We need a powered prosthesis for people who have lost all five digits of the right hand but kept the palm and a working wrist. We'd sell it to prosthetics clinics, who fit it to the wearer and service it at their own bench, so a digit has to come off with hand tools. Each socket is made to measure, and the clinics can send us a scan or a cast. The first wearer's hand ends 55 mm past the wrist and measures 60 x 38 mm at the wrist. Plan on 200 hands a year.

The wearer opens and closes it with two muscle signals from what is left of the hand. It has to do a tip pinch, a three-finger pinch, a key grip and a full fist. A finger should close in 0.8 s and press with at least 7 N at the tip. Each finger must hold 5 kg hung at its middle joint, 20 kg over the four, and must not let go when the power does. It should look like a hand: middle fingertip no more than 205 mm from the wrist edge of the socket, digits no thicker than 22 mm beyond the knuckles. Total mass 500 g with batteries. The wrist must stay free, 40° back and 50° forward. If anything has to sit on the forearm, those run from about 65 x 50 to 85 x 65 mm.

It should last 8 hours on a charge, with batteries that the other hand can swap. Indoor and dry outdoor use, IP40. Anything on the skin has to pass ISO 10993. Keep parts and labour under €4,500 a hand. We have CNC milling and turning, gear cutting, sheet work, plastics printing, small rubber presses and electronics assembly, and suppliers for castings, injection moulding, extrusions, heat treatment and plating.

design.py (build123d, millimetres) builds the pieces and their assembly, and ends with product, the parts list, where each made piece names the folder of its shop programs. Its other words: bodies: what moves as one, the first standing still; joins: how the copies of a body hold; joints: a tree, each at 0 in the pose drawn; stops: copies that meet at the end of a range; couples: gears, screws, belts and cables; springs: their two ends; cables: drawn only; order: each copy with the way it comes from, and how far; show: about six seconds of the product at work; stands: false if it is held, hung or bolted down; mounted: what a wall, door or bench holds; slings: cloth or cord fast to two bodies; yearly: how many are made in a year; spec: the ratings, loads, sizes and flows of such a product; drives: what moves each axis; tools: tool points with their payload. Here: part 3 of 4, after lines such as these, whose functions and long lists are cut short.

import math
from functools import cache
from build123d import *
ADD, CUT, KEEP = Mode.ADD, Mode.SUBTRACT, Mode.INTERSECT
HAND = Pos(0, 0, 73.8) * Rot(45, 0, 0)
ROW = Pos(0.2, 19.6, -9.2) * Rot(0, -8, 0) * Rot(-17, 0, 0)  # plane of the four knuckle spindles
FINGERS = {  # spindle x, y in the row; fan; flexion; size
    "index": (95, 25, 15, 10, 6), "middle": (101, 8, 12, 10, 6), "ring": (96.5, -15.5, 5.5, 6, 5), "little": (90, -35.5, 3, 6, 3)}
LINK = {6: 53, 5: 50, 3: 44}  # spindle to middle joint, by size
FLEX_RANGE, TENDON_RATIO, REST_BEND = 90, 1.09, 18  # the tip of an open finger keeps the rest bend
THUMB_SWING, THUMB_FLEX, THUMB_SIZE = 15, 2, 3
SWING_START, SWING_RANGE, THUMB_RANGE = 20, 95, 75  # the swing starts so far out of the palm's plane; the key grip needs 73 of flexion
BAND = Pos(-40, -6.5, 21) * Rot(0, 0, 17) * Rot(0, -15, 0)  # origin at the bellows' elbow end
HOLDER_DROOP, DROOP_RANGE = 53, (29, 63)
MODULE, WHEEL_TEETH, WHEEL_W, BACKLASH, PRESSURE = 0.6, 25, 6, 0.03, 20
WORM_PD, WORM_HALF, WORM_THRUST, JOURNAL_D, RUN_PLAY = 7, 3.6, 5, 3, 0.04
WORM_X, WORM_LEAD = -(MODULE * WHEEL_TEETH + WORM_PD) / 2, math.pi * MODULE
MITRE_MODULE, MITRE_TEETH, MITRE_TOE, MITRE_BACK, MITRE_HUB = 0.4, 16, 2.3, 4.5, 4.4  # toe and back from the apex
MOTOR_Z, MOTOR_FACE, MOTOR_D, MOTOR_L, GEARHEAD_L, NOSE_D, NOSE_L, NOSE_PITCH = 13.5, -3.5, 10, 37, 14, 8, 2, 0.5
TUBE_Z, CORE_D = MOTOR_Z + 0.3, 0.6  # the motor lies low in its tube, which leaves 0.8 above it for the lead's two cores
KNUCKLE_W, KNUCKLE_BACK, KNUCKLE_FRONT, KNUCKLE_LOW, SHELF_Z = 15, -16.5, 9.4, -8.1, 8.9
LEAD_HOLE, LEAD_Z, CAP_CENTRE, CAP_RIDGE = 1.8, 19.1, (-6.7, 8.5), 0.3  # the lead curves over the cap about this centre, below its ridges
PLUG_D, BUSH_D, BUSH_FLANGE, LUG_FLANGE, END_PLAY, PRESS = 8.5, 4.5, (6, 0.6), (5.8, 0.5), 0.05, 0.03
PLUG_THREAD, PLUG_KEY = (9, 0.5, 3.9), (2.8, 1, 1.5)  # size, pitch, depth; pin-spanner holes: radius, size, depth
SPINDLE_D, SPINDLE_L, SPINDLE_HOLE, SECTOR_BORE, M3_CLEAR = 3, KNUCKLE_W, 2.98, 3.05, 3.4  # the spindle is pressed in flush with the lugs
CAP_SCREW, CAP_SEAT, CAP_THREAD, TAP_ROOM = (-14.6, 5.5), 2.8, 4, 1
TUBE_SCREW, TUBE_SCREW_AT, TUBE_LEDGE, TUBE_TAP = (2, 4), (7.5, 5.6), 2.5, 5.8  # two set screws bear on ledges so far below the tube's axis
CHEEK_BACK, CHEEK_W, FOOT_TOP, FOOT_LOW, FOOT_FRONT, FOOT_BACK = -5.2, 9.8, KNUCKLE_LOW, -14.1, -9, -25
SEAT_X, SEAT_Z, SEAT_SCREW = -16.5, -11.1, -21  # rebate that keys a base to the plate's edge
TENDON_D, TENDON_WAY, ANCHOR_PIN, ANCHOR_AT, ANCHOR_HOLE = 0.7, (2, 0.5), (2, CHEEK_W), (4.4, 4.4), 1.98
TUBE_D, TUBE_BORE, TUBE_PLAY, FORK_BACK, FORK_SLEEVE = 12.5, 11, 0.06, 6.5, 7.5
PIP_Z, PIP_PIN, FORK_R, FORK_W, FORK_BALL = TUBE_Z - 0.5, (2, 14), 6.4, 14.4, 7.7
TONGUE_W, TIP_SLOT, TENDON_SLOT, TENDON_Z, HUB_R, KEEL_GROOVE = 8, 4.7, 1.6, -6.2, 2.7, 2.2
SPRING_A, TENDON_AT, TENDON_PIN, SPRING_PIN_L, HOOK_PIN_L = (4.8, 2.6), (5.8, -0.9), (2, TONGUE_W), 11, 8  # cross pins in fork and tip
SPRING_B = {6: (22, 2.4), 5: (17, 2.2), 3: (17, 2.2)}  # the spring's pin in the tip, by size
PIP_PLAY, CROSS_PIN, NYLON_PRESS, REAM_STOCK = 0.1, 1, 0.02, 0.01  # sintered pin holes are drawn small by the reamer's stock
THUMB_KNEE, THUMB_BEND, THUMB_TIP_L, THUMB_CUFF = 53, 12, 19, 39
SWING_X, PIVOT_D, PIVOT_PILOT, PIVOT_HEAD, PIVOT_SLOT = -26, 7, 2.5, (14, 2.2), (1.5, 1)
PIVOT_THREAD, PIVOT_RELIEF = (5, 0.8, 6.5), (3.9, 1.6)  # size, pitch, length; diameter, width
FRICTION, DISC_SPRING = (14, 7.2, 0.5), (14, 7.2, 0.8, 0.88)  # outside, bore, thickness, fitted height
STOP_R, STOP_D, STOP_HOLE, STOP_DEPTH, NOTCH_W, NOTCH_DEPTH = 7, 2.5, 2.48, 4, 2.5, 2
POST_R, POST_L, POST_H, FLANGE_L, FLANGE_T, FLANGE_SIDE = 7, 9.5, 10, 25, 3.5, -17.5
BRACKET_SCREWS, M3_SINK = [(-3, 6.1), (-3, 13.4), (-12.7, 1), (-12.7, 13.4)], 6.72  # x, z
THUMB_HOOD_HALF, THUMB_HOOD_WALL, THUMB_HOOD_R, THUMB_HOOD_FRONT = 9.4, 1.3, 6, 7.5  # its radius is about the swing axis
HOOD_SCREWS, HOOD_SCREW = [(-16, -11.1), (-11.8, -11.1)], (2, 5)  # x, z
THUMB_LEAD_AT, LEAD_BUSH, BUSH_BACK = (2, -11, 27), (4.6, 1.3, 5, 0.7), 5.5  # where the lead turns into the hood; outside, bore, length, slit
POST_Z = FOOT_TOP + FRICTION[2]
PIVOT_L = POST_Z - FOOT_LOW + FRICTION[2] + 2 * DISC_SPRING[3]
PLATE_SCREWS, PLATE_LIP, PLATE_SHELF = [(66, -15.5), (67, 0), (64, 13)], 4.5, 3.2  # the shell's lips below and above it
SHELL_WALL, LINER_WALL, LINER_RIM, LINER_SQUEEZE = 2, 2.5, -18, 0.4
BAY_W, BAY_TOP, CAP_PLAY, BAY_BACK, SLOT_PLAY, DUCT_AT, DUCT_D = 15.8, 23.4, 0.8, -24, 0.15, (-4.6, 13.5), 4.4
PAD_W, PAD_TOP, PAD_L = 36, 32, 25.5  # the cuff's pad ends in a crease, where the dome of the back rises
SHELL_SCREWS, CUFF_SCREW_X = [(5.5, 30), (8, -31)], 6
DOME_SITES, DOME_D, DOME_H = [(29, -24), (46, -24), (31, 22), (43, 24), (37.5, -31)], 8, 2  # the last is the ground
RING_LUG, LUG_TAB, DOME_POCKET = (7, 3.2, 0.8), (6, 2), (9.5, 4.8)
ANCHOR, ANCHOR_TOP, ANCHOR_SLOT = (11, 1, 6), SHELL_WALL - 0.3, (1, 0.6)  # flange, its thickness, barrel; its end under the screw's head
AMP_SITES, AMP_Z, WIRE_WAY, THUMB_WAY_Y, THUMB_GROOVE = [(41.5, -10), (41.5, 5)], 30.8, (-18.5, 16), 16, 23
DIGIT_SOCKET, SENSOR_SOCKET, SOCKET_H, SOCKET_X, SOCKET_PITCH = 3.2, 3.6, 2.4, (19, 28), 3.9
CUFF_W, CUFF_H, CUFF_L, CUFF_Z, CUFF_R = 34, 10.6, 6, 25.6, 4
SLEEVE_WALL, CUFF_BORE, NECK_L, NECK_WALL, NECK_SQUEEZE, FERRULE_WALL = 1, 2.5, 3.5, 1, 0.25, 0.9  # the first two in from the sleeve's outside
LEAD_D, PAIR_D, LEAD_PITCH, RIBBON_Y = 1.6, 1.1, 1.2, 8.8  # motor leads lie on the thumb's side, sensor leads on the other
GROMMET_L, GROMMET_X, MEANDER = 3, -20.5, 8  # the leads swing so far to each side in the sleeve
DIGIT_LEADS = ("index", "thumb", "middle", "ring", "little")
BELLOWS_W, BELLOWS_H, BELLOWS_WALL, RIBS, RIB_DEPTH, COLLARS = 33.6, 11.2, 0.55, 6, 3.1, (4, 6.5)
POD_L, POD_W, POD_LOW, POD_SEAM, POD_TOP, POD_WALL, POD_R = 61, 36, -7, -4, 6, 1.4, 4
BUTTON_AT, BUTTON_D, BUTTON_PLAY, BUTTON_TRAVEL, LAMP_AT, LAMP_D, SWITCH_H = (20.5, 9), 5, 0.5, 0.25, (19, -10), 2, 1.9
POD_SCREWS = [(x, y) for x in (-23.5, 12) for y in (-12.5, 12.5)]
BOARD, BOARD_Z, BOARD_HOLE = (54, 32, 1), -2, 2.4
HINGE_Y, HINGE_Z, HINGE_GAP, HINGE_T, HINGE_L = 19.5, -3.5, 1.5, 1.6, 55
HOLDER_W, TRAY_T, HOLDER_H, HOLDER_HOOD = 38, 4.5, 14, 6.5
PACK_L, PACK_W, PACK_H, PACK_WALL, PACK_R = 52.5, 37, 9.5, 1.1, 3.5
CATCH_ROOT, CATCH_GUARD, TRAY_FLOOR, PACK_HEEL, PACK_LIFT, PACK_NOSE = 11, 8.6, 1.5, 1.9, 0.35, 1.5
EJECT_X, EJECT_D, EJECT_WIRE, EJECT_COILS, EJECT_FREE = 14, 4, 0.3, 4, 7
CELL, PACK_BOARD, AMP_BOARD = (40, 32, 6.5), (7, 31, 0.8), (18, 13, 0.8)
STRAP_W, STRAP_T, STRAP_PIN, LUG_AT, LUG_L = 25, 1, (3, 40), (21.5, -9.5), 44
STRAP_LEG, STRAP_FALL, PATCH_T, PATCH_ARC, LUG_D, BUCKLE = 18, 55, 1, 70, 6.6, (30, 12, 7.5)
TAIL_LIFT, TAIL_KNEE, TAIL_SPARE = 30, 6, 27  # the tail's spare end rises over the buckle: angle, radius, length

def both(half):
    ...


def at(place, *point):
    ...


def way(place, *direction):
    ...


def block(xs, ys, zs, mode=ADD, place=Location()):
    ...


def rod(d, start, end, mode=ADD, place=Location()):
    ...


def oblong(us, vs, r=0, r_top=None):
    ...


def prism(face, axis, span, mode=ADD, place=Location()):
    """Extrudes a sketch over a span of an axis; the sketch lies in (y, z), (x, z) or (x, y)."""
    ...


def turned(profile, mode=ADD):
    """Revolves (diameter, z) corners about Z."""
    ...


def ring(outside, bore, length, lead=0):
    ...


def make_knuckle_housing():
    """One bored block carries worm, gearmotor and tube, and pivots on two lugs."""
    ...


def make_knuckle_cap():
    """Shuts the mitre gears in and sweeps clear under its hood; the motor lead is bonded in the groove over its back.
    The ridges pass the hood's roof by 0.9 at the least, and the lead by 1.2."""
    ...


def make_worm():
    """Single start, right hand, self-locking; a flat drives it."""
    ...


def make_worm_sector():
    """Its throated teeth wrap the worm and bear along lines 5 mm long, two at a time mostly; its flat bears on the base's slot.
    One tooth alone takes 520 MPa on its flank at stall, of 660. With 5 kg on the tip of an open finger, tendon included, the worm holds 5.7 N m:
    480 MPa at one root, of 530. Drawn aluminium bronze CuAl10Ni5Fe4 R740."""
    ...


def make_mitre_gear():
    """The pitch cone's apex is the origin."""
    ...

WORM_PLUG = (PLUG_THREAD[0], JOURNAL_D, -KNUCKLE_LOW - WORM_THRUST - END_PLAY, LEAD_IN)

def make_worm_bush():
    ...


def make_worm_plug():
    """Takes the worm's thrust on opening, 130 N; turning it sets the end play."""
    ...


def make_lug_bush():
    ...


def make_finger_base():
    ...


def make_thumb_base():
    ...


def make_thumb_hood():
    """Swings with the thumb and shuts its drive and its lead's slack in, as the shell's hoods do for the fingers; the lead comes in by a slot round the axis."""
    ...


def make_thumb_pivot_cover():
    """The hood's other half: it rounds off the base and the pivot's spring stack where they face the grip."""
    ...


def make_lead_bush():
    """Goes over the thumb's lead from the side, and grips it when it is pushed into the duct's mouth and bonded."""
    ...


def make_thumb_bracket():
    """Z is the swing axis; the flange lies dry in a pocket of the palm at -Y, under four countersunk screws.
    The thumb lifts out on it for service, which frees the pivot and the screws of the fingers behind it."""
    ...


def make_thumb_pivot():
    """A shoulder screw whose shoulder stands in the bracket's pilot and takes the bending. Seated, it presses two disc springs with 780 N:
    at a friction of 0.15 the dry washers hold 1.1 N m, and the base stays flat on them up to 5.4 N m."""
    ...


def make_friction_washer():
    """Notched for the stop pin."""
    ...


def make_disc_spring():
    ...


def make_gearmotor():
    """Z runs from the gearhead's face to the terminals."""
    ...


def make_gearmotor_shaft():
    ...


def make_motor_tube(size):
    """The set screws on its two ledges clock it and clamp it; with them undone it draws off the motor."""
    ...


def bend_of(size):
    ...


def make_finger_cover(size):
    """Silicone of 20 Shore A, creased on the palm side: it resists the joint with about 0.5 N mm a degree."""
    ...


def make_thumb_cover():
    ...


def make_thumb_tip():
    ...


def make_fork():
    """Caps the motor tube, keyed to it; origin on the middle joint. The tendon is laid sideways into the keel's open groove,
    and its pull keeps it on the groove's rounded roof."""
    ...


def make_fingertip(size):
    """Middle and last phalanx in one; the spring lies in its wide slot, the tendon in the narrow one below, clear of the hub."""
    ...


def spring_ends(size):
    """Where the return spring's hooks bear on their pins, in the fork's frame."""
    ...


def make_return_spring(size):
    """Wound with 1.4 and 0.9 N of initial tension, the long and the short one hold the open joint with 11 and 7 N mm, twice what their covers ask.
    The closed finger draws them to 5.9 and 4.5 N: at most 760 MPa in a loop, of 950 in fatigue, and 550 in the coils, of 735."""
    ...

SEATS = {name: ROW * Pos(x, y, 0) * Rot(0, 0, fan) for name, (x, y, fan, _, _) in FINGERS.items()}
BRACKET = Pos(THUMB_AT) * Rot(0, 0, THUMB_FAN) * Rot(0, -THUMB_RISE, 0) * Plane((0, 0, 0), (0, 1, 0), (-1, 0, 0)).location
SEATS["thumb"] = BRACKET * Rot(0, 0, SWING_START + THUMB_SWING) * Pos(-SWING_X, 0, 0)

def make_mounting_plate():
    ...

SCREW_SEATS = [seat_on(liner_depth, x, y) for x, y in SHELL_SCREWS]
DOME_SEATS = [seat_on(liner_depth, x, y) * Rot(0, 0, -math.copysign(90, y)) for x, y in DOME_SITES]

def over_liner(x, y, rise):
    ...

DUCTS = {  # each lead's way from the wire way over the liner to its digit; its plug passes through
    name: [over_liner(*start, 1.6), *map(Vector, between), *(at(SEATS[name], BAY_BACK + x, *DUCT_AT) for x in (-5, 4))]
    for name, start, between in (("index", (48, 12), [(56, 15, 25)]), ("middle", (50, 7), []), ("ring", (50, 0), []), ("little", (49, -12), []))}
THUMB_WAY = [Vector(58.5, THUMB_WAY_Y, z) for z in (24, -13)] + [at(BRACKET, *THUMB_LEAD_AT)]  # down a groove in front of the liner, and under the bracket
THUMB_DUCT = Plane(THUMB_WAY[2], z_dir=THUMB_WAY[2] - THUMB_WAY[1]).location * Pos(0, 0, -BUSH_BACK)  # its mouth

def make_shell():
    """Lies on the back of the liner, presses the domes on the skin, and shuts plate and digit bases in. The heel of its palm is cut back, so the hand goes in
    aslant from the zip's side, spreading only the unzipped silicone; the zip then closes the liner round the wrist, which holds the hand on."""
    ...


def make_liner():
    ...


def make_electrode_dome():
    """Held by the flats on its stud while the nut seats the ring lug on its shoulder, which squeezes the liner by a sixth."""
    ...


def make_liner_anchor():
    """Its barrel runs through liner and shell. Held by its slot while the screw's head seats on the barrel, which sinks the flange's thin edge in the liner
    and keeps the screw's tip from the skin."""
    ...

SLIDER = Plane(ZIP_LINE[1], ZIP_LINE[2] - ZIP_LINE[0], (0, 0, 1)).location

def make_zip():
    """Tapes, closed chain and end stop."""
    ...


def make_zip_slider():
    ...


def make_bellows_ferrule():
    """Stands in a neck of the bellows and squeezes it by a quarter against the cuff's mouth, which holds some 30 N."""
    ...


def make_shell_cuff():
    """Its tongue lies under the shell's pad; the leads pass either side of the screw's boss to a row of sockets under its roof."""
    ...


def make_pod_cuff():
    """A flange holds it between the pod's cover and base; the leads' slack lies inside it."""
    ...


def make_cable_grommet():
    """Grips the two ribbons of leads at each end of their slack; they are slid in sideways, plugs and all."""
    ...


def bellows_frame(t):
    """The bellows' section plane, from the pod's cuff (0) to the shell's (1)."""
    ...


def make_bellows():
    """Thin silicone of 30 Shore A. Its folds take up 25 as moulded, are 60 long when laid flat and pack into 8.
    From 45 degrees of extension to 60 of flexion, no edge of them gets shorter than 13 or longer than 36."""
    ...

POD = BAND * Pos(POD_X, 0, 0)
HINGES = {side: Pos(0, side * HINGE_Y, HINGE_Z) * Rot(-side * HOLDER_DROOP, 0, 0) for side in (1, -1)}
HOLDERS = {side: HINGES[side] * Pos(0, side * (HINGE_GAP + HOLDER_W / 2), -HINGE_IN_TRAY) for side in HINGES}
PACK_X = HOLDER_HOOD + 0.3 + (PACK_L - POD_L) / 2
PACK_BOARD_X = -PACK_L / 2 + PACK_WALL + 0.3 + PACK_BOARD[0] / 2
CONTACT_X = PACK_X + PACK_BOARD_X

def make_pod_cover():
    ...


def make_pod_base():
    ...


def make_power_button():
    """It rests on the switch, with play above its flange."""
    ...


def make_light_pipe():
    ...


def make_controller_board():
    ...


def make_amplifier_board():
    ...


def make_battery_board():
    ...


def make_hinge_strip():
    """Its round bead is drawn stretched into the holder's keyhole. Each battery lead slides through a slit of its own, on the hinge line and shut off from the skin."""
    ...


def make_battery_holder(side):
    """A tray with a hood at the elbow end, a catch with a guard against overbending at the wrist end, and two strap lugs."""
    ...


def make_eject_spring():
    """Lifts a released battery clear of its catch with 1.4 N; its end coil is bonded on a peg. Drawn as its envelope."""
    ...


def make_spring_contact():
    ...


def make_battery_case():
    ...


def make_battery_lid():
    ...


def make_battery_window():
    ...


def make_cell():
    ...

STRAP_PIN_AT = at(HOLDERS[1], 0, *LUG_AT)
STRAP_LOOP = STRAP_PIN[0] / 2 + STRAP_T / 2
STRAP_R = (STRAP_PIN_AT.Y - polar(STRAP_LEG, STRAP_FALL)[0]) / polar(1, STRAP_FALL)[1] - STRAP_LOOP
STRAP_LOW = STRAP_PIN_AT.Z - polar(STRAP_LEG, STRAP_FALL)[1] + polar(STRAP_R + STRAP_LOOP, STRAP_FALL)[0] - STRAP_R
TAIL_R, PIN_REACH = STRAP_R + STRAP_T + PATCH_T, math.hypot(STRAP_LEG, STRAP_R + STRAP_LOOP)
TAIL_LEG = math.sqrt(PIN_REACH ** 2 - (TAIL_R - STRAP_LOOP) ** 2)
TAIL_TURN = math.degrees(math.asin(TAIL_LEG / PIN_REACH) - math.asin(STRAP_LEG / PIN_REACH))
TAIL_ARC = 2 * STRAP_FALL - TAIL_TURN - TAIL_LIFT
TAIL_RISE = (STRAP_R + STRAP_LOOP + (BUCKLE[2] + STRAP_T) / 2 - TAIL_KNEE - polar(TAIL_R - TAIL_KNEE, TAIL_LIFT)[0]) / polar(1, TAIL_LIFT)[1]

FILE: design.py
def make_strap():
    """Loop tape with its pile outward: one end is sewn round its pin, the other is drawn round the second pin and pressed down.
    It is long enough for the band's widest opening; on a thin arm its spare end is cut off."""
    with BuildPart() as strap:
        with BuildSketch(Plane.YZ):
            with BuildLine():
                ends = []
                for t in both(STRAP_T / 2):
                    for side, more, back in ((1, 0, STRAP_LEG - 1), (-1, TAIL_TURN, TAIL_LEG)):
                        arc = JernArc((0, t), (side, 0), STRAP_R - t, side * STRAP_FALL)
                        leg = Line(arc @ 1, arc @ 1 + (arc % 1) * STRAP_LEG)
                        loop = JernArc(leg @ 1, leg % 1, STRAP_LOOP + t, -side * (180 + more))
                        last = Line(loop @ 1, loop @ 1 + (loop % 1) * back)
                        if more:
                            tail = JernArc(last @ 1, last % 1, TAIL_R + t, TAIL_ARC)
                            rise = Line(tail @ 1, tail @ 1 + (tail % 1) * TAIL_RISE)
                            knee = JernArc(rise @ 1, rise % 1, TAIL_KNEE + t, TAIL_LIFT)
                            last = Line(knee @ 1, knee @ 1 + (knee % 1) * TAIL_SPARE)
                        ends.append(last @ 1)
                for a, b in zip(ends, ends[2:]):
                    Line(a, b)
            make_face()
        extrude(amount=STRAP_W / 2, both=True)
    return strap.part


def make_hook_patch():
    """Sewn under the strap's tail at the fitting, where that lies on the pile round the wearer's arm, it hooks into the pile."""
    with BuildPart() as patch:
        section = oblong(both(STRAP_W / 2), (-STRAP_T / 2 - PATCH_T, -STRAP_T / 2))
        revolve(section.moved(Plane.XZ.location), Axis((0, 0, STRAP_R), (1, 0, 0)), PATCH_ARC)
    return patch.part


def make_buckle():
    """Both plies of the strap's sewn end pass through it, either side of its two bars."""
    with BuildPart() as buckle:
        prism(oblong(both(BUCKLE[0] / 2), both(BUCKLE[2] / 2), 1.5), "Y", both(BUCKLE[1] / 2))
        for z in both(STRAP_LOOP):
            block(both(STRAP_W / 2 + 0.5), both(BUCKLE[1]), (z - STRAP_T / 2, z + STRAP_T / 2), CUT)
        block(both(STRAP_W / 2 + 0.5), both(BUCKLE[1] / 2 - 3.5), (-STRAP_LOOP, BUCKLE[2]), CUT)
    return buckle.part


# ======== Standard parts
def make_screw(d, length, head, high, crown, key):
    with BuildPart() as screw:
        turned([(0, -length), (0.76 * d, -length), (d, 0.12 * d - length), (d, 0), (head, 0), (head, high, crown), (0, high)])
        with BuildSketch(Plane.XY.offset(high)):
            RegularPolygon(key / 2, 6, major_radius=False)
        extrude(amount=-0.6 * high, mode=CUT)
    return screw.part


def make_button_screw(d, length):
    """ISO 7380"""
    with BuildPart() as screw:
        with BuildSketch(Plane.XZ):
            with BuildLine():
                side = Polyline((0.39 * d, 0.55 * d), (0, 0.55 * d), (0, -length), (0.38 * d, -length), (d / 2, 0.12 * d - length), (d / 2, 0), (0.95 * d, 0), (0.95 * d, 0.08 * d))
                RadiusArc(side @ 0, side @ 1, d)
            make_face()
        revolve(axis=Axis.Z)
        with BuildSketch(Plane.XY.offset(0.55 * d)):
            RegularPolygon(0.31 * d, 6, major_radius=False)
        extrude(amount=-0.33 * d, mode=CUT)
    return screw.part


def make_countersunk_screw(d, length):
    """ISO 10642"""
    with BuildPart() as screw:
        turned([(0, -length), (0.8 * d, -length), (d, 0.1 * d - length), (d, -0.62 * d), (2.24 * d, 0), (0, 0)])
        with BuildSketch():
            RegularPolygon(d / 3, 6, major_radius=False)
        extrude(amount=-0.37 * d, mode=CUT)
    return screw.part


def make_dowel(d, length):
    return ring(d, 0, length, d / 10)


def make_insert(d, length):
    with BuildPart() as insert:
        turned([(d, 0), (d, -length), (d + 1, -length), (d + 1, 0)])
    return insert.part


def make_thin_nut():
    """ISO 4035 M3"""
    with BuildPart() as nut:
        with BuildSketch():
            RegularPolygon(2.75, 6, major_radius=False)
            Circle(1.5, mode=CUT)
        extrude(amount=1.5)
    return nut.part


def make_set_screw(d, length):
    """ISO 4026"""
    with BuildPart() as screw:
        turned([(0, -length), (d / 2, -length), (d, d / 4 - length), (d, 0), (0, 0)])
        with BuildSketch():
            RegularPolygon(0.225 * d, 6, major_radius=False)
        extrude(amount=-0.75 * d, mode=CUT)
    return screw.part


def make_ring_lug():
    with BuildPart() as lug:
        add(ring(*RING_LUG))
        block((RING_LUG[1], LUG_TAB[0]), both(LUG_TAB[1] / 2), (0, RING_LUG[2]))
    return lug.part


def make_power_switch():
    with BuildPart() as switch:
        block(both(2.1), both(1.4), (0, 1.4))
        rod(1.6, (0, 0, 0), (0, 0, SWITCH_H))
    return switch.part


def make_socket(width):
    """With its plug in; it hangs from z = 0."""
    with BuildPart() as socket:
        block((SOCKET_X[0], SOCKET_X[1] - 3), both(width / 2), (-SOCKET_H, 0))
        block(SOCKET_X, both(width / 2 - 0.3), (0.4 - SOCKET_H, -0.4))
        block(SOCKET_X, (0, 0.6), (0.1 - SOCKET_H, -0.4))
    return socket.part


# ======== Places of the moving bodies, in the product's frame
FLEX = {**{name: f[3] for name, f in FINGERS.items()}, "thumb": THUMB_FLEX}
SIZE = {**{name: f[4] for name, f in FINGERS.items()}, "thumb": THUMB_SIZE}
ALONG_X, ALONG_Y = Rot(0, 90, 0), Rot(-90, 0, 0)
BASES = {name: HAND * seat for name, seat in SEATS.items()}
LINKS = {name: BASES[name] * Rot(0, FLEX[name], 0) for name in SEATS}
WORMS = {name: LINKS[name] * Pos(WORM_X, 0, 0) * Rot(0, 0, 180 + WHEEL_TEETH * FLEX[name]) for name in SEATS}
SHAFTS = {name: LINKS[name] * Pos(MOTOR_FACE, 0, MOTOR_Z) * ALONG_X * Rot(0, 0, WHEEL_TEETH * FLEX[name] + 180 / MITRE_TEETH) for name in SEATS}
FORKS = {name: LINKS[name] * Pos(LINK[SIZE[name]], 0, PIP_Z) for name in FINGERS}
TIPS = {name: FORKS[name] * Rot(0, bend_of(SIZE[name]), 0) for name in FINGERS}
SPRINGS = {name: FORKS[name] * Plane(a, z_dir=b - a).location for name in FINGERS for a, b in [spring_ends(SIZE[name])]}
THUMB_POST, THUMB_END = HAND * BRACKET, LINKS["thumb"] * Pos(THUMB_KNEE, 0, TUBE_Z)
CONTROLLER = HAND * POD
TRAYS = {side: CONTROLLER * place for side, place in HOLDERS.items()}
PACKS = [tray * Pos(PACK_X, 0, TRAY_T) for tray in TRAYS.values()]
AMPLIFIERS = [HAND * Pos(x, y, AMP_Z) * Rot(180, 0, 0) for x, y in AMP_SITES]
SOCKETS = [HAND * Pos(0, (3 - k) * SOCKET_PITCH, CUFF_Z + CUFF_H / 2 - CUFF_BORE) for k in range(len(DIGIT_LEADS) + len(AMP_SITES))]

if __name__ == "__main__":
    def copies(piece, places, *offsets):
        places = places.values() if isinstance(places, dict) else places
        return [place * offset * piece for place in places for offset in offsets or [Location()]]

    def sized(make, size, places, *offsets):
        return copies(make(size), [place for name, place in places.items() if SIZE[name] == size], *offsets)

    in_socket = Pos(MOTOR_FACE, 0, TUBE_Z) * ALONG_X
    on_liner, on_anchors = [HAND * seat for seat in DOME_SEATS], [HAND * seat for seat in SCREW_SEATS]
    mitre_gear = make_mitre_gear()
    assembly = Compound(children=[
        HAND * make_shell(),  # Shell-1
        HAND * make_liner(),  # Liner-1
        HAND * make_zip(),  # Zip-1
        HAND * SLIDER * make_zip_slider(),  # Zip slider-1
        *copies(make_liner_anchor(), on_anchors, Pos(0, 0, -LINER_WALL)),  # Liner anchor
        *copies(make_button_screw(4, 4), on_anchors, Pos(0, 0, ANCHOR_TOP)),  # Shell screw
        HAND * Pos(CUFF_SCREW_X, 0, PAD_TOP - 0.3) * make_button_screw(4, 8),  # Cuff screw-1
        *copies(make_electrode_dome(), on_liner, Pos(0, 0, -LINER_WALL)),  # Electrode dome
        *copies(make_ring_lug(), on_liner, Pos(0, 0, -LINER_SQUEEZE)),  # Ring lug
        *copies(make_thin_nut(), on_liner, Pos(0, 0, RING_LUG[2] - LINER_SQUEEZE)),  # Dome nut
        *copies(make_amplifier_board(), AMPLIFIERS),  # Amplifier board
        *copies(make_socket(DIGIT_SOCKET), SOCKETS[:len(DIGIT_LEADS)]),  # Digit socket
        *copies(make_socket(SENSOR_SOCKET), SOCKETS[len(DIGIT_LEADS):]),  # Sensor socket
        HAND * ROW * Pos(0, 0, SEAT_Z) * make_mounting_plate(),  # Mounting plate-1
        *copies(make_button_screw(3, 8), [HAND * ROW * Pos(x, y, SEAT_Z - PLATE_LIP) for x, y in PLATE_SCREWS], Rot(180, 0, 0)),  # Plate screw
        *copies(make_finger_base(), [BASES[name] for name in FINGERS]),  # Finger base
        BASES["thumb"] * make_thumb_base(),  # Thumb base-1
        *copies(make_button_screw(3, 6), [BASES[name] for name in FINGERS], Pos(SEAT_SCREW, 0, FOOT_LOW) * Rot(180, 0, 0)),  # Digit screw
        *copies(make_worm_sector(), BASES, Rot(0, 0, 180) * Rot(90, 0, 0)),  # Worm sector
        *copies(make_dowel(SPINDLE_D, SPINDLE_L), BASES, Pos(0, -SPINDLE_L / 2, 0) * ALONG_Y),  # Spindle
        *copies(make_dowel(*ANCHOR_PIN), [BASES[name] for name in FINGERS], Pos(ANCHOR_AT[0], -CHEEK_W / 2, ANCHOR_AT[1]) * ALONG_Y),  # Anchor pin
        *copies(make_knuckle_housing(), LINKS),  # Knuckle housing
        *copies(make_lug_bush(), LINKS, Pos(0, KNUCKLE_W / 2, 0) * Rot(90, 0, 0), Pos(0, -KNUCKLE_W / 2, 0) * ALONG_Y),  # Lug bush

        *copies(make_worm_bush(), LINKS, Pos(WORM_X, 0, WORM_THRUST + END_PLAY)),  # Worm bush
        *copies(make_worm_plug(), LINKS, Pos(WORM_X, 0, KNUCKLE_LOW)),  # Worm plug
        *copies(make_worm(), WORMS),  # Worm
        *copies(mitre_gear, WORMS, Pos(0, 0, MOTOR_Z)),  # Mitre gear
        *copies(mitre_gear, SHAFTS, Pos(0, 0, WORM_X - MOTOR_FACE) * Rot(180, 0, 0)),  # Mitre gear
        *copies(make_gearmotor(), LINKS, Pos(MOTOR_FACE, 0, MOTOR_Z) * ALONG_X),  # Gearmotor
        *copies(make_gearmotor_shaft(), SHAFTS),  # Gearmotor shaft
        *copies(make_knuckle_cap(), LINKS),  # Knuckle cap
        *copies(make_screw(1.6, 6, 3, 1.6, 0.15, 1.5), LINKS, *[Pos(CAP_SCREW[0], y, SHELF_Z + CAP_SEAT) for y in both(CAP_SCREW[1])]),  # Cap screw
        *sized(make_motor_tube, 6, LINKS, in_socket),  # Long motor tube
        *sized(make_motor_tube, 5, LINKS, in_socket),  # Medium motor tube
        *sized(make_motor_tube, 3, LINKS, in_socket),  # Short motor tube
        *copies(make_set_screw(*TUBE_SCREW), LINKS, *[Pos(TUBE_SCREW_AT[0], y, TUBE_Z - TUBE_LEDGE - TUBE_SCREW[1]) * Rot(180, 0, 0) for y in both(TUBE_SCREW_AT[1])]),  # Tube screw
        *copies(make_fork(), FORKS),  # Fork
        *copies(make_dowel(*PIP_PIN), FORKS, Pos(0, -PIP_PIN[1] / 2, 0) * ALONG_Y),  # Joint pin
        *sized(make_fingertip, 6, TIPS),  # Long fingertip
        *sized(make_fingertip, 5, TIPS),  # Ring fingertip
        *sized(make_fingertip, 3, TIPS),  # Little fingertip
        *copies(make_dowel(CROSS_PIN, SPRING_PIN_L), FORKS, Pos(SPRING_A[0], -SPRING_PIN_L / 2, SPRING_A[1]) * ALONG_Y),  # Spring pin
        *copies(make_dowel(CROSS_PIN, HOOK_PIN_L), [TIPS[n] * Pos(x, -HOOK_PIN_L / 2, z) for n in FINGERS for x, z in [SPRING_B[SIZE[n]]]], ALONG_Y),  # Hook pin
        *copies(make_dowel(*TENDON_PIN), TIPS, Pos(TENDON_AT[0], -TENDON_PIN[1] / 2, TENDON_AT[1]) * ALONG_Y),  # Tendon pin
        *sized(make_return_spring, 6, SPRINGS),  # Long return spring
        *copies(make_return_spring(5), [SPRINGS["ring"], SPRINGS["little"]]),  # Short return spring
        *sized(make_finger_cover, 6, FORKS),  # Long finger cover
        *sized(make_finger_cover, 5, FORKS),  # Ring finger cover
        *sized(make_finger_cover, 3, FORKS),  # Little finger cover
        THUMB_END * make_thumb_tip(),  # Thumb tip-1
        THUMB_END * make_thumb_cover(),  # Thumb cover-1
        THUMB_POST * make_thumb_bracket(),  # Thumb bracket-1
        THUMB_POST * Pos(0, 0, POST_Z + PIVOT_PILOT) * make_thumb_pivot(),  # Thumb pivot-1
        *copies(make_friction_washer(), [THUMB_POST], Pos(0, 0, FOOT_TOP), Pos(0, 0, FOOT_LOW - FRICTION[2])),  # Friction washer
        *copies(make_disc_spring(), [THUMB_POST * Pos(0, 0, POST_Z - PIVOT_L + DISC_SPRING[3])], Location(), Rot(180, 0, 0)),  # Disc spring
        THUMB_POST * Pos(0, -STOP_R, FOOT_TOP - 1.5) * make_dowel(STOP_D, 6),  # Stop pin-1
        *copies(make_insert(3, 5), [THUMB_POST * Pos(x, -POST_H, z) for x, z in BRACKET_SCREWS], ALONG_Y),  # Bracket insert
        *copies(make_countersunk_screw(3, 8), [THUMB_POST * Pos(x, FLANGE_T - POST_H, z) for x, z in BRACKET_SCREWS], ALONG_Y),  # Bracket screw
        BASES["thumb"] * make_thumb_hood(),  # Thumb hood-1
        BASES["thumb"] * make_thumb_pivot_cover(),  # Thumb pivot cover-1
        *copies(make_screw(*HOOD_SCREW, 3.8, 2, 0.2, 1.5), [BASES["thumb"] * Pos(x, side * THUMB_HOOD_HALF, z) * Rot(-90 * side, 0, 0) for side in (1, -1) for x, z in HOOD_SCREWS]),  # Hood screw
        HAND * THUMB_DUCT * make_lead_bush(),  # Lead bush-1
        HAND * Pos(0, 0, CUFF_Z) * make_shell_cuff(),  # Shell cuff-1
        HAND * Pos(CUFF_SCREW_X, 0, CUFF_Z + CUFF_H / 2 - 1.3) * make_insert(4, 6),  # Cuff insert-1
        HAND * make_bellows(),  # Bellows-1
        HAND * BAND * make_pod_cuff(),  # Pod cuff-1
        *copies(make_cable_grommet(), [HAND * BAND * Pos(GROMMET_X, 0, 0), HAND * Pos(NECK_L + GROMMET_L / 2 - CUFF_L, 0, CUFF_Z)]),  # Cable grommet
        *copies(make_bellows_ferrule(), [HAND * BAND * Pos(-NECK_L / 2, 0, 0), HAND * Pos(NECK_L / 2 - CUFF_L, 0, CUFF_Z)]),  # Bellows ferrule
        CONTROLLER * make_pod_cover(),  # Pod cover-1
        CONTROLLER * make_pod_base(),  # Pod base-1
        CONTROLLER * Pos(0, 0, BOARD_Z) * make_controller_board(),  # Controller board-1
        CONTROLLER * Pos(*BUTTON_AT) * make_power_button(),  # Power button-1
        CONTROLLER * Pos(*BUTTON_AT, BOARD_Z + BOARD[2]) * make_power_switch(),  # Power switch-1
        CONTROLLER * Pos(*LAMP_AT, POD_TOP) * Rot(180, 0, 0) * make_light_pipe(),  # Light pipe-1
        *copies(make_screw(2.2, 9.5, 4.2, 1.8, 1, 1.5), [CONTROLLER * Pos(x, y, POD_LOW + 1.9) for x, y in POD_SCREWS], Rot(180, 0, 0)),  # Pod screw
        *copies(make_hinge_strip(), [CONTROLLER, CONTROLLER * Rot(0, 0, 180)], Pos(0, HINGE_Y, HINGE_Z)),  # Hinge strip
        TRAYS[1] * make_battery_holder(1),  # Inner battery holder-1
        TRAYS[-1] * make_battery_holder(-1),  # Outer battery holder-1
        *copies(make_spring_contact(), TRAYS, Pos(CONTACT_X, 0, TRAY_T)),  # Battery contact
        *copies(make_eject_spring(), TRAYS, Pos(EJECT_X, 0, TRAY_FLOOR)),  # Eject spring
        *copies(make_battery_case(), PACKS),  # Battery case
        *copies(make_battery_lid(), PACKS),  # Battery lid
        *copies(make_battery_board(), PACKS, Pos(PACK_BOARD_X, 0, 1)),  # Battery board
        *copies(make_battery_window(), PACKS, Pos(PACK_BOARD_X, 0, 0)),  # Battery window
        *copies(make_cell(), PACKS, Pos(PACK_BOARD_X + PACK_BOARD[0] / 2 + 0.5, 0, 1)),  # Cell
        *copies(make_dowel(*STRAP_PIN), [tray * Pos(-STRAP_PIN[1] / 2, side * LUG_AT[0], LUG_AT[1]) for side, tray in TRAYS.items()], ALONG_X),  # Strap pin
        CONTROLLER * Pos(0, 0, STRAP_LOW) * make_strap(),  # Strap-1
        CONTROLLER * Pos(0, 0, STRAP_LOW + STRAP_R) * Rot(STRAP_FALL - TAIL_LIFT - PATCH_ARC, 0, 0) * Pos(0, 0, -STRAP_R) * make_hook_patch(),  # Hook patch-1
        CONTROLLER * Pos(STRAP_PIN_AT) * Rot(180 + STRAP_FALL, 0, 0) * Pos(0, STRAP_LEG - BUCKLE[1] / 2 - 1, 0) * make_buckle(),  # Buckle-1
    ])


# ======== Product
def made(material, finish, *names, **more):
    return {name: {"folder": name.lower().replace(" ", "_"), "material": material, "finish": finish, **more} for name in names}


def thread(male, d, pitch, start, end):
    return {"male": male, "d": d, "pitch": pitch, "from": start, "to": end}


GEARMOTOR = "DC motor 10 mm 7.4 V 3 W 23000 rpm with planetary gearbox 40:1"  # wound for the supply, and geared to close a finger in 0.8 s
ZIPPER = {"bought": "closed-end coil zip No. 3, 65 mm", "material": "PA6", "finish": "black plastic"}
PIECES = {
    **made("PA12", "#111213 paint", "Shell"),
    **made("silicone", "#b02438 rubber", "Liner"),
    **made("silicone", "#1d1d20 rubber", "Long finger cover", "Ring finger cover", "Little finger cover", "Thumb cover"),
    **made("silicone", "#1b1c1e rubber", "Bellows"),
    **made("silicone", "#55575a rubber", "Hinge strip"),
    **made("rubber EPDM", "#1b1c1e rubber", "Cable grommet", "Lead bush"),
    **made("PA12", "black plastic", "Knuckle cap", "Fork", "Long fingertip", "Ring fingertip", "Little fingertip", "Thumb tip", "Thumb hood", "Thumb pivot cover",
           "Shell cuff", "Pod cuff", "Bellows ferrule", "Buckle"),
    **made("PA12", "#333533 plastic", "Pod cover", "Pod base", "Power button", "Inner battery holder", "Outer battery holder"),
    **made("PA12", "#8b8f9e plastic", "Battery case", "Battery lid"),
    **made("resin", "#3a2a2a plastic", "Battery window"),
    **made("aluminium 7075-T6", "aluminium", "Mounting plate"),
    **made("aluminium 7075-T6", "black", "Thumb bracket", threads=[thread(False, *PIVOT_THREAD[:2], (0, 0, POST_Z + PIVOT_PILOT), (0, 0, POST_Z + POST_L))]),
    **made("aluminium 7075-T6", "black", "Long motor tube", "Medium motor tube", "Short motor tube", "Finger base", "Thumb base"),
    **made("aluminium 7075-T6", "black", "Knuckle housing",
           threads=[thread(False, *PLUG_THREAD[:2], (WORM_X, 0, KNUCKLE_LOW), (WORM_X, 0, KNUCKLE_LOW + PLUG_THREAD[2]))]),
    **made("phosphor bronze", "bronze", "Worm plug", threads=[thread(True, *PLUG_THREAD[:2], (0, 0, 0), (0, 0, WORM_PLUG[2]))]),
    **made("bronze CuAl10", "bronze", "Worm sector"),
    **made("phosphor bronze", "bronze", "Lug bush", "Worm bush"),
    **made("alloy steel 42CrMo4", "steel", "Worm", "Mitre gear"),
    **made("stainless steel 316", "stainless steel", "Liner anchor"),
    **made("stainless steel 303", "stainless steel", "Thumb pivot", threads=[thread(True, *PIVOT_THREAD[:2], (0, 0, PIVOT_RELIEF[1]), (0, 0, PIVOT_THREAD[2]))]),
    **made("stainless steel 316", "gold", "Electrode dome"),
    **made("phosphor bronze", "bronze", "Friction washer"),
    **made("stainless steel 304", "stainless steel", "Long return spring", "Short return spring", "Eject spring"),
    **made("FR4", "green plastic", "Controller board", "Amplifier board", "Battery board"),
    **made("fabric", "black fabric", "Strap", "Hook patch"),
    "Gearmotor": {"bought": GEARMOTOR, "material": "steel", "finish": "steel", "grams": 16, "threads": [thread(True, NOSE_D, NOSE_PITCH, (0, 0, 0), (0, 0, -NOSE_L))]},
    "Gearmotor shaft": {"bought": GEARMOTOR, "material": "steel", "finish": "steel", "grams": 0.4},
    "Zip": {**ZIPPER, "grams": 1, "flexible": True},
    "Zip slider": {**ZIPPER, "grams": 1},
    "Cell": {"bought": "lithium-polymer pouch cell 3.7 V 800 mAh, 6.5 x 32 x 40", "material": "aluminium", "finish": "aluminium", "grams": 16},
    "Battery contact": {"bought": "two-pole pogo connector 5 A, 4 mm pitch, 1 mm working stroke", "material": "brass", "finish": "gold", "grams": 0.3},
    "Digit socket": {"bought": "two-pole keyed micro connector 2 A, plug and socket", "material": "PA6", "finish": "white plastic", "grams": 0.15},
    "Sensor socket": {"bought": "three-pole keyed micro connector 1 A, plug and socket", "material": "PA6", "finish": "grey plastic", "grams": 0.15},
    "Ring lug": {"bought": "ring solder lug M3, 7 x 0.8", "material": "brass", "finish": "steel", "grams": 0.24},
    "Power switch": {"bought": "tactile switch KMR2, 32 V 50 mA", "material": "PA6", "finish": "steel", "grams": 0.1},
    "Light pipe": {"bought": "press-fit light pipe 2 x 5.5", "material": "PC", "finish": "clear", "grams": 0.02},
    "Disc spring": {"bought": "disc spring DIN 2093 A14", "material": "spring steel", "finish": "blackened steel", "grams": 0.7},
    **{name: {"bought": kind, "finish": "stainless steel"} for name, kind in {
        "Shell screw": "ISO7380 M4x4", "Cuff screw": "ISO7380 M4x8", "Digit screw": "ISO7380 M3x6", "Bracket screw": "ISO10642 M3x8", "Hood screw": "ISO4762 M2x5",
        "Plate screw": "ISO7380 M3x8", "Tube screw": "ISO4026 M2x4", "Cap screw": "ISO4762 M1.6x6", "Pod screw": "TAPPING 2.2x9.5", "Dome nut": "ISO4035 M3"}.items()},
    **{name: {"bought": kind, "material": "stainless steel 420", "finish": "stainless steel", "grams": grams} for name, kind, grams in (
        ("Spindle", "hardened ground dowel pin 3 x 15", 0.8), ("Stop pin", "hardened ground dowel pin ISO 8734 2.5 x 6", 0.2),
        ("Joint pin", "hardened ground pin 2 x 14, one end knurled", 0.3), ("Tendon pin", "hardened ground pin 2 x 8, one end knurled", 0.2),
        ("Anchor pin", "needle roller DIN 5402 2 x 9.8", 0.2), ("Spring pin", "ground pin 1 x 11, one end knurled", 0.07),
        ("Hook pin", "ground pin 1 x 8, one end knurled", 0.05), ("Strap pin", "ground pin 3 x 40, one end knurled", 2.2))},
    "Bracket insert": {"bought": "INSERT M3x5"},
    "Cuff insert": {"bought": "INSERT M4x6"},
}
NUMBER = {name: k + 1 for k, name in enumerate(SEATS)}
TUBE = dict(zip(SEATS, ("Long motor tube-1", "Long motor tube-2", "Medium motor tube-1", "Short motor tube-1", "Short motor tube-2")))
COVER = dict(zip(SEATS, ("Long finger cover-1", "Long finger cover-2", "Ring finger cover-1", "Little finger cover-1", "Thumb cover-1")))
TIP = dict(zip(FINGERS, ("Long fingertip-1", "Long fingertip-2", "Ring fingertip-1", "Little fingertip-1")))
SPRING = dict(zip(FINGERS, ("Long return spring-1", "Long return spring-2", "Short return spring-1", "Short return spring-2")))
HOLDER = {1: "Inner battery holder-1", -1: "Outer battery holder-1"}
bodies, joins, joints, couples, drives, springs, stops, order, cables = {"frame": ["Shell-1"]}, [], [], [], [], [], [], [], []


def put(names, place=None, direction=(0, 0, 1), travel=30, **more):
    step = {"put": [names] if isinstance(names, str) else names, **more}
    return {**step, "from": way(place, *direction), "travel": travel} if place else step


def from_inside(piece, seats):
    return [put(f"{piece}-{k + 1}", path=[way(HAND * seat, 0, 0, -14), way(HAND, LINER_RIM - 14 - seat.position.X, 0, 0), way(HAND, 0, 0, -90)]) for k, seat in enumerate(seats)]


def hinge(name, on, moves, place, axis, **more):
    joints.append({"name": name, "type": "hinge", "on": on, "moves": moves, "at": place.position, "axis": way(place, *axis), **more})



# ---- Socket
DOMES = range(1, len(DOME_SITES) + 1)
INSERT_COPIES, BRACKET_SCREW_COPIES, HOOD_SCREW_COPIES = ([f"{piece}-{k + 1}" for k in range(len(places))] for piece, places in (
    ("Bracket insert", BRACKET_SCREWS), ("Bracket screw", BRACKET_SCREWS), ("Hood screw", 2 * HOOD_SCREWS)))
joins += [["Mounting plate-1", "Shell-1", "glue"], ["Stop pin-1", "Thumb bracket-1", "press"], ["Thumb pivot-1", "Thumb bracket-1", "glue"]]
joins += [["Zip-1", "Liner-1", "sew"]]
joins += [[insert, "Shell-1", "press"] for insert in INSERT_COPIES]
joins += [[piece, "Shell-1", "glue"] for piece in ("Amplifier board-1", "Amplifier board-2", "Lead bush-1")]
order += [put("Shell-1"), put("Mounting plate-1", BASES["little"], (1, 0, 0), 60), put([f"Plate screw-{k + 1}" for k in range(len(PLATE_SCREWS))], HAND * ROW, (0, 0, -1), 50),
          put(INSERT_COPIES, THUMB_POST, (0, 1, 0))]
order += [put(f"Amplifier board-{k + 1}", path=[way(HAND, 0, 0, -25), way(HAND, -70, 0, 0)]) for k in range(len(AMP_SITES))]
lining = [{"group": "liner", "steps": [
    put("Liner-1"), put(["Zip-1", "Zip slider-1"], HAND, (0, -1, 0)), *from_inside("Electrode dome", DOME_SEATS),
    *[put(f"{piece}-{k}", HAND * seat) for k, seat in zip(DOMES, DOME_SEATS) for piece in ("Ring lug", "Dome nut")]]},
    put("@liner", path=[way(HAND, 0, 0, -14), way(HAND, -24, 0, -12), way(HAND, -29, 0, -6), way(HAND, 0, 0, -80)]), *from_inside("Liner anchor", SCREW_SEATS),
    *[put(f"Shell screw-{k + 1}", HAND * seat) for k, seat in enumerate(SCREW_SEATS)]]
bodies["thumb base"] = ["Thumb base-1", "Worm sector-5", "Spindle-5", "Thumb hood-1", "Thumb pivot cover-1", *HOOD_SCREW_COPIES]
hinge("thumb swing", "frame", "thumb base", THUMB_POST * Pos(0, 0, FOOT_TOP), (0, 0, 1), range=[-THUMB_SWING, SWING_RANGE - THUMB_SWING], holds_by=["Friction washer-1", "Thumb base-1"])
stops += [{"joint": "thumb swing", "at": end, "between": ["Thumb base-1", "Stop pin-1"]} for end in joints[0]["range"]]

# ---- Digits. The motor (2.7 ohm, 3.07 mN m/A) runs free at 23,000 rpm; its bridge holds it to 1.6 A of the 2.7 A stall current, or 4.9 mN m.
# Through 40 x 1 x 25 at 20% that is 138 deg/s and 0.98 N m, 8 to 13 N at a fingertip. The greased worm (lead angle 4.9) holds a load without current.
# A knuckle's 90 degrees draw 8.8 mm of tendon and turn the tip 98, within 2 degrees of the ratio; the knuckle meets its stop before the tip does.
for name in SEATS:
    k, link, finger = NUMBER[name], LINKS[name], name in FINGERS
    housing, worm, sector, spindle, motor, shaft, cap, bush, plug = (f"{piece}-{k}" for piece in (
        "Knuckle housing", "Worm", "Worm sector", "Spindle", "Gearmotor", "Gearmotor shaft", "Knuckle cap", "Worm bush", "Worm plug"))
    lug_bushes, cap_screws, tube_screws = ([f"{piece}-{2 * k - 1}", f"{piece}-{2 * k}"] for piece in ("Lug bush", "Cap screw", "Tube screw"))
    worm_gear, motor_gear = f"Mitre gear-{k}", f"Mitre gear-{k + len(SEATS)}"
    base, end = (f"Finger base-{k}", f"Fork-{k}") if finger else ("Thumb base-1", "Thumb tip-1")
    travel = [-FLEX[name], (FLEX_RANGE if finger else THUMB_RANGE) - FLEX[name]]
    bodies[f"{name} link"] = [housing, motor, cap, bush, plug, *lug_bushes, *cap_screws, TUBE[name], *tube_screws, end, COVER[name]]
    bodies[f"{name} worm"], bodies[f"{name} motor"] = [worm, worm_gear], [shaft, motor_gear]
    joins += [[piece, housing, "press"] for piece in (bush, *lug_bushes)]
    joins += [[spindle, base, "press"], [end, TUBE[name], "glue"], [worm_gear, worm, "glue"], [motor_gear, shaft, "glue"], [COVER[name], TUBE[name] if finger else end, "press"]]
    joins += [[sector, base, "glue"], [plug, housing, "glue"], [motor, housing, "glue"]]
    hinge(f"{name} knuckle", "frame" if finger else "thumb base", f"{name} link", link, (0, 1, 0), range=travel)
    stops += [{"joint": f"{name} knuckle", "at": angle, "between": [housing, base]} for angle in travel]
    hinge(f"{name} worm", f"{name} link", f"{name} worm", WORMS[name], (0, 0, 1))
    hinge(f"{name} motor", f"{name} link", f"{name} motor", SHAFTS[name], (0, 0, 1))
    couples += [{"follows": f"{name} worm", "drive": f"{name} knuckle", "ratio": WHEEL_TEETH, "between": [worm, sector]},
                {"follows": f"{name} motor", "drive": f"{name} worm", "ratio": 1, "between": [motor_gear, worm_gear]}]
    drives += [{"joint": f"{name} knuckle", "by": [motor, shaft], "rated": 0.3, "peak": 0.98, "speed": 138}]
    anchor = [put(f"Anchor pin-{k}", link, (0, 1, 0))] if finger else []  # pressed through the tendon's first bight
    digit = [put(housing), put(bush, link, (0, 0, -1)), put(lug_bushes[0], link, (0, 1, 0)), put(lug_bushes[1], link, (0, -1, 0)),
             put(worm, link, (0, 0, -1)), put(plug, link, (0, 0, -1)), put(worm_gear, link),
             {"group": f"{name} gearmotor", "steps": [put([motor, shaft]), put(motor_gear, link, (-1, 0, 0))]}, put(f"@{name} gearmotor", link, (1, 0, 0)),
             put(cap, link), put(cap_screws, link), put(TUBE[name], link, (1, 0, 0), 55), put(tube_screws, link, (0, 0, -1)), put(end, link, (1, 0, 0), 45),
             {"group": f"{name} base", "steps": [put(base), put(sector, BASES[name]), *anchor]},  # the sector is bonded on a setting pin
             put(f"@{name} base", path=[way(link, 1.5, 0, -0.5), way(link, 1.3, 0, -1.5), way(link, 0, 0, -30)]), put(spindle, link, (0, 1, 0))]
    if finger:
        tip, spring, fork, phalanx = TIP[name], SPRING[name], FORKS[name], TIPS[name]
        fork_pins, tip_pins = [f"Joint pin-{k}", f"Spring pin-{k}"], [f"Hook pin-{k}", f"Tendon pin-{k}"]
        bodies[f"{name} link"] += fork_pins
        bodies[f"{name} tip"] = [tip, *tip_pins, spring]
        joins += [[pin, end, "press"] for pin in fork_pins] + [[pin, tip, "press"] for pin in tip_pins] + [[COVER[name], tip, "press"], [f"Anchor pin-{k}", base, "press"]]
        hinge(f"{name} middle joint", f"{name} link", f"{name} tip", fork, (0, 1, 0), range=[TENDON_RATIO * a for a in travel], flexes=COVER[name])
        couples += [{"follows": f"{name} middle joint", "drive": f"{name} knuckle", "ratio": TENDON_RATIO, "cable": True}]
        springs += [{"copy": spring, **{key: [f"{name} {body}", at(fork, *p)] for key, body, p in zip(("from", "to"), ("link", "tip"), spring_ends(SIZE[name]))}}]
        digit += [{"group": f"{name} tip", "steps": [put(tip), put(tip_pins[0], fork, (0, 1, 0))]}, put(f"@{name} tip", phalanx, (1, 0, 0)),
                  put(fork_pins, fork, (0, 1, 0)), put(tip_pins[1], fork, (0, 1, 0)),  # past the fork's cheek, through the tendon's second bight
                  put(spring, phalanx)]
    digit += [put(COVER[name], link, (1, 0, 0), 80)]
    order += [{"group": name, "steps": digit}]
    if finger:
        order += [put(f"@{name}", path=[way(BASES[name], 40, 0, 0), way(BASES[name], 0, 0, -70)]), put(f"Digit screw-{k}", BASES[name], (0, 0, -1), 50)]
order += [{"group": "swivel", "steps": [
    put("Thumb bracket-1"), *[put(piece, THUMB_POST, (0, 0, -1)) for piece in ("Stop pin-1", "Friction washer-1")],
    put("@thumb", path=[way(THUMB_POST, 0, 0, -2), way(BASES["thumb"], 50, 0, 0)]),
    *[put(piece, THUMB_POST, (0, 0, -1)) for piece in ("Friction washer-2", "Disc spring-1", "Disc spring-2", "Thumb pivot-1", "Thumb pivot cover-1")],
    put(HOOD_SCREW_COPIES[len(HOOD_SCREWS):], BASES["thumb"], (0, -1, 0))]},
    put("@swivel", THUMB_POST, (0, 1, 0), 60), put(BRACKET_SCREW_COPIES, THUMB_POST, (0, 1, 0), 60),
    put("Lead bush-1", path=[way(HAND * THUMB_DUCT, 0, 0, LEAD_BUSH[2] + 1.3), way(THUMB_POST, 0, 30, 0)]),  # the lead's plug has gone through hood and duct
    put("Thumb hood-1", BASES["thumb"], travel=50), put(HOOD_SCREW_COPIES[:len(HOOD_SCREWS)], BASES["thumb"], (0, 1, 0))]

# ---- Band
POD_SCREW_COPIES = [f"Pod screw-{k + 1}" for k in range(len(POD_SCREWS))]
SOCKET_COPIES = [f"{piece}-{k + 1}" for piece, leads in (("Digit socket", DIGIT_LEADS), ("Sensor socket", AMP_SITES)) for k in range(len(leads))]
bodies["pod"] = ["Pod cover-1", "Pod base-1", "Pod cuff-1", "Bellows ferrule-1", "Cable grommet-1", "Controller board-1", "Power switch-1", "Light pipe-1", *POD_SCREW_COPIES, "Hinge strip-1", "Hinge strip-2"]
# The wearer's wrist bends the bellows about its middle, while the loosely worn band rides along the forearm.
hinge("wrist", "frame", "pod", HAND * bellows_frame(0.5), (0, -1, 0), range=[-45, 60], flexes="Bellows-1", holds_by="hand")
bodies["button"] = ["Power button-1"]
joints += [{"name": "power button", "type": "slide", "on": "pod", "moves": "button", "at": at(CONTROLLER, *BUTTON_AT, POD_TOP - 2), "axis": way(CONTROLLER, 0, 0, -1),
            "range": [-BUTTON_PLAY, BUTTON_TRAVEL], "holds_by": ["Power switch-1", "Power button-1"]}]
stops += [{"joint": "power button", "at": end, "between": ["Power button-1", piece]} for end, piece in ((-BUTTON_PLAY, "Pod cover-1"), (BUTTON_TRAVEL, "Power switch-1"))]
joins += [["Cable grommet-1", "Pod cuff-1", "glue"], ["Cable grommet-2", "Shell cuff-1", "glue"]]
joins += [["Bellows-1", piece, "press"] for piece in ("Shell cuff-1", "Pod cuff-1", "Bellows ferrule-1", "Bellows ferrule-2")]
joins += [["Cuff insert-1", "Shell cuff-1", "press"], ["Power switch-1", "Controller board-1", "solder"], ["Light pipe-1", "Pod cover-1", "press"],
          ["Strap-1", "Buckle-1", "sew"], ["Hook patch-1", "Strap-1", "sew"]]
joins += [[socket, "Shell cuff-1", "glue"] for socket in SOCKET_COPIES]
# The harness comes with its plugs and sockets on: they pass through cuffs, ferrules and bellows, and the grommets go on from the side.
# The hand's leads are plugged in through the shell's open wrist; then the liner goes in, and the pod is closed over the other end.
order += [{"group": "cuff", "steps": [put("Shell cuff-1"), put("Cuff insert-1", HAND), put("Cable grommet-2", HAND, (-1, 0, 0)), put(SOCKET_COPIES, HAND, (0, 0, -1))]},
          {"group": "bellows", "steps": [put("Bellows-1"), put("Bellows ferrule-1", CONTROLLER, (-1, 0, 0)), put("Bellows ferrule-2", HAND, (1, 0, 0))]},
          {"group": "harness", "steps": [put("Pod cuff-1"), put("Cable grommet-1", CONTROLLER, (1, 0, 0)), put("@bellows", CONTROLLER, (1, 0, 0)), put("@cuff", HAND, (1, 0, 0))]},
          put("@harness", HAND, (-1, 0, 0), 50), put("Cuff screw-1", HAND), *lining,
          {"group": "pod cover", "steps": [put("Pod cover-1"), put("Power button-1", CONTROLLER, (0, 0, -1)), put("Light pipe-1", CONTROLLER)]}, put("@pod cover", CONTROLLER),
          {"group": "board", "steps": [put("Controller board-1"), put("Power switch-1", CONTROLLER)]}, put("@board", CONTROLLER, (0, 0, -1))]
batteries = []
for k, (side, name) in enumerate(((1, "inner"), (-1, "outer")), 1):
    tray, pack, holder = TRAYS[side], PACKS[k - 1], HOLDER[side]
    strip, contact, ejector, pin, case, lid, board, window, cell = (f"{piece}-{k}" for piece in (
        "Hinge strip", "Battery contact", "Eject spring", "Strap pin", "Battery case", "Battery lid", "Battery board", "Battery window", "Cell"))
    bodies[f"{name} holder"] = [holder, contact, ejector, pin, case, lid, board, window, cell]
    hinge(f"{name} band hinge", "pod", f"{name} holder", CONTROLLER * HINGES[side], (-side, 0, 0), range=[a - HOLDER_DROOP for a in DROOP_RANGE], flexes=strip, holds_by="hand")
    joins += [[strip, holder, "press"], [contact, holder, "glue"], [pin, holder, "press"], [ejector, holder, "glue"],
              [case, holder, "snap"], [lid, case, "glue"], [window, case, "glue"], [board, lid, "glue"], [cell, lid, "glue"]]
    order += [{"group": f"{name} holder", "steps": [put(holder), put(strip, tray, (-1, 0, 0), 70), put([contact, ejector], tray), put(pin, tray, (-1, 0, 0), 50)]},
              put(f"@{name} holder", CONTROLLER, (0, 0, -1))]
    batteries += [{"group": f"{name} battery", "steps": [put(case), put(window, pack, (0, 0, -1)), put([board, cell], pack, (0, 0, -1)), put(lid, pack, (0, 0, -1))]},
                  put(f"@{name} battery", pack, (0.3, 0, 1), turn={"at": at(pack, -PACK_L / 2, 0, PACK_H), "axis": way(pack, 0, -1, 0), "angle": 14})]
bodies["inner holder"] += ["Strap-1", "Hook patch-1", "Buckle-1"]
order += [put("Pod base-1", CONTROLLER, (0, 0, -1), 60), put(POD_SCREW_COPIES, CONTROLLER, (0, 0, -1), 60),
          put("Buckle-1", CONTROLLER, (0, 0, -1)), put("Strap-1", in_place="threaded"), put("Hook patch-1", CONTROLLER, (-1, 0, 0), 50), *batteries]


def run(body, place, *corners):
    """Corners (x, y, z) or (x, y, z, radius)."""
    return [(body, at(place, x, y, z), max(r, default=0)) for x, y, z, *r in corners]


def cable(d, finish, *runs):
    """Straight between its corners, and bent there to three diameters' radius unless the corner has its own."""
    on, points, radii = zip(*(corner for r in runs for corner in r))
    ways = [(b - a).normalized() for a, b in zip(points, points[1:])]
    through = []
    for body, point, r, u, v in zip(on, points, radii, ways[:1] + ways, ways + ways[-1:]):
        leg = (r or 3 * d) * math.tan(math.radians(u.get_angle(v) / 2))
        for station in ([body, point - u * leg, u], [body, point + v * leg, v]):
            if not through or (station[1] - through[-1][1]).length > d / 4:
                through.append(station)
    cables.append({"d": d, "finish": finish, "through": through})


def harness(plug_y, ribbon_y, lane, layer, nest, socket):
    """From a plug on the controller to a socket on the shell's cuff. The leads slide straight through the bellows. In the sleeve they are heat-set
    to a meander, two nested in a layer: it gives up to 24 mm when the bellows is drawn out, and takes in 17 when it is packed."""
    start, end, shift, z = plug_y + lane * LEAD_PITCH, ribbon_y + lane * LEAD_PITCH, nest * LEAD_PITCH / 2, layer * LEAD_PITCH
    r, side = 3 * PAIR_D + LEAD_PITCH / 2, math.copysign(1, ribbon_y)
    x, out, back = GROMMET_X + GROMMET_L / 2 + r, start + MEANDER, start - MEANDER
    meander = ([(x - shift, start), (x - shift, out), (x + 2 * r + shift, out), (x + 2 * r - 1.2 + shift, back), (x + 4 * r - 0.8 - shift, back), (x + 4 * r - 1.6 - shift, end)]
               if side > 0 else [(x + 1 - shift, start), (x + 1 - shift, MEANDER + 2 + shift), (x + 11 + shift, MEANDER + 2 + shift), (x + 11 + shift, end)])
    return [*run("pod", CONTROLLER, (BOARD[0] / 2 - 1, start, BOARD_Z + 2)),
            *run("pod", HAND * BAND, (*meander[0], 0), *[(*corner, z) for corner in meander[1:]]),
            *run("pod", HAND * bellows_frame(0), (0, end, 0)), *run("frame", HAND * bellows_frame(0.6), (0, end, 0)),
            *run("frame", HAND, (-CUFF_L - COLLARS[0], end, CUFF_Z), (CUFF_SCREW_X + 3.5, end, CUFF_Z)),
            *run("frame", socket, *[(SOCKET_X[0] + x, 0, -SOCKET_H / 2) for x in (-3.5, 0)])]


def from_plug(socket):
    return run("frame", socket, *[(SOCKET_X[1] + x, 0, -SOCKET_H / 2) for x in (0, 4)])

# Supply: two fused 3.7 V 800 mAh packs in series, 7.4 V and 5 A at most, by spring contacts and two flat leads each to J3 and J4, then fuse F1.
# Stop: the power button SW1 works the latch U8, whose switch Q1 cuts every rail without the processor's help; the worms then hold the digits.
# Rails: VBAT 7.4 V to the bridges U3 to U5 (DRV8411); +3V3, 60 mA from U2, to processor, radio, motion sensor and both amplifiers.
# Motors: index, middle on U3; ring, little on U4; thumb on U5. Shunts limit each to 1.6 A, and three stall at a time at most. The processor ends
# a stall after 0.2 s, its watchdog puts the bridges to sleep, and a 0.75 A resettable fuse guards each winding. Each motor has a two-core AWG 28 lead
# of its own that plugs into a socket on the shell's cuff, and a twisted pair of the same cores from there to J1. No brakes or encoders.
# Sensors: each amplifier has a three-core lead by a socket to J2, and a wire to each of its two domes; the fifth dome holds the skin at their
# mid-rail reference. The domes' wires are coiled under the amplifiers, so the liner comes right out of the shell on them.
for k, (name, socket) in enumerate(zip(DIGIT_LEADS, SOCKETS)):
    cable(PAIR_D, "black plastic", harness(0, RIBBON_Y, 2 - k, 1.5 - k // 2, (-1) ** k, socket))
    arc, end = LEAD_Z - CAP_CENTRE[1], MOTOR_FACE + MOTOR_L
    behind = CAP_CENTRE[0] - arc
    if name in FINGERS:  # a loop across the bay, 42 mm long, of which the closed finger takes 34
        slack = [*run("frame", HAND, *DUCTS[name][:-1]), *run("frame", BASES[name], (BAY_BACK + 4.6, *DUCT_AT), (-20.5, -6.3, -4), (-20.5, 8.5, -4)),
                 *run(f"{name} link", LINKS[name], (behind, 0, CAP_CENTRE[1] - 2.4))]
    else:  # 48 mm from the bush to the cap, of which the closed thumb takes 44; it turns on the swing axis, so the swing takes none
        slack = [*run("frame", HAND, over_liner(47, 11, 1.2), *THUMB_WAY),
                 *run("thumb base", BASES[name], (SWING_X - 0.9, 0, THUMB_LEAD_AT[2]), (SWING_X - 0.9, 0, 3), (behind, 0, 3))]
    cable(LEAD_D, "black rubber", from_plug(socket), slack, run(f"{name} link", LINKS[name], (behind, 0, LEAD_Z, arc), (MOTOR_FACE - 0.6, 0, LEAD_Z)))
    for colour, side in (("red", 1), ("black", -1)):
        y, z = side * 0.32, MOTOR_Z + (MOTOR_D + CORE_D) / 2 + 0.1
        cable(CORE_D, f"{colour} plastic", run(f"{name} link", LINKS[name], (MOTOR_FACE - 0.6, y, z), (end + 1.7, y, z), (end + 0.8, side * 3, MOTOR_Z + 0.5)))
# A tendon is an endless loop without splices: eight turns of 0.2 mm UHMWPE braid of 100 N, wound on a two-pin jig, tied and pre-stretched.
# 5 kg on a fingertip pulls it with 430 N, or 27 N a strand, of the knot's 50. It is wound 0.4 long and trimmed like a bowstring, on a slip-fit
# setting pin: up to five twists shorten it by 0.8, or 9 degrees of the tip, in steps of half a twist. Its legs are drawn untwisted
BIGHT_R = (ANCHOR_PIN[0] + TENDON_D) / 2
for name in FINGERS:
    anchor_pin, tendon_pin = (place[name] * Pos(x, 0, z) for place, (x, z) in ((BASES, ANCHOR_AT), (TIPS, TENDON_AT)))
    for leg in both(1):
        cable(TENDON_D, "black fabric", run("frame", anchor_pin * Rot(0, FLEX[name] + 6 * leg, 0), (-BIGHT_R, 0, 0), (-BIGHT_R, 0, leg * BIGHT_R, BIGHT_R)),
              run(f"{name} link", FORKS[name], (14 - LINK[SIZE[name]], leg * TENDON_D / 2, TENDON_Z - 1.7), (-FORK_BACK - 0.8, leg * TENDON_D / 2, TENDON_Z - 0.05)),
              run(f"{name} tip", tendon_pin * Rot(0, -40 - 6 * leg, 0), (BIGHT_R, 0, leg * BIGHT_R, BIGHT_R), (BIGHT_R, 0, 0)))
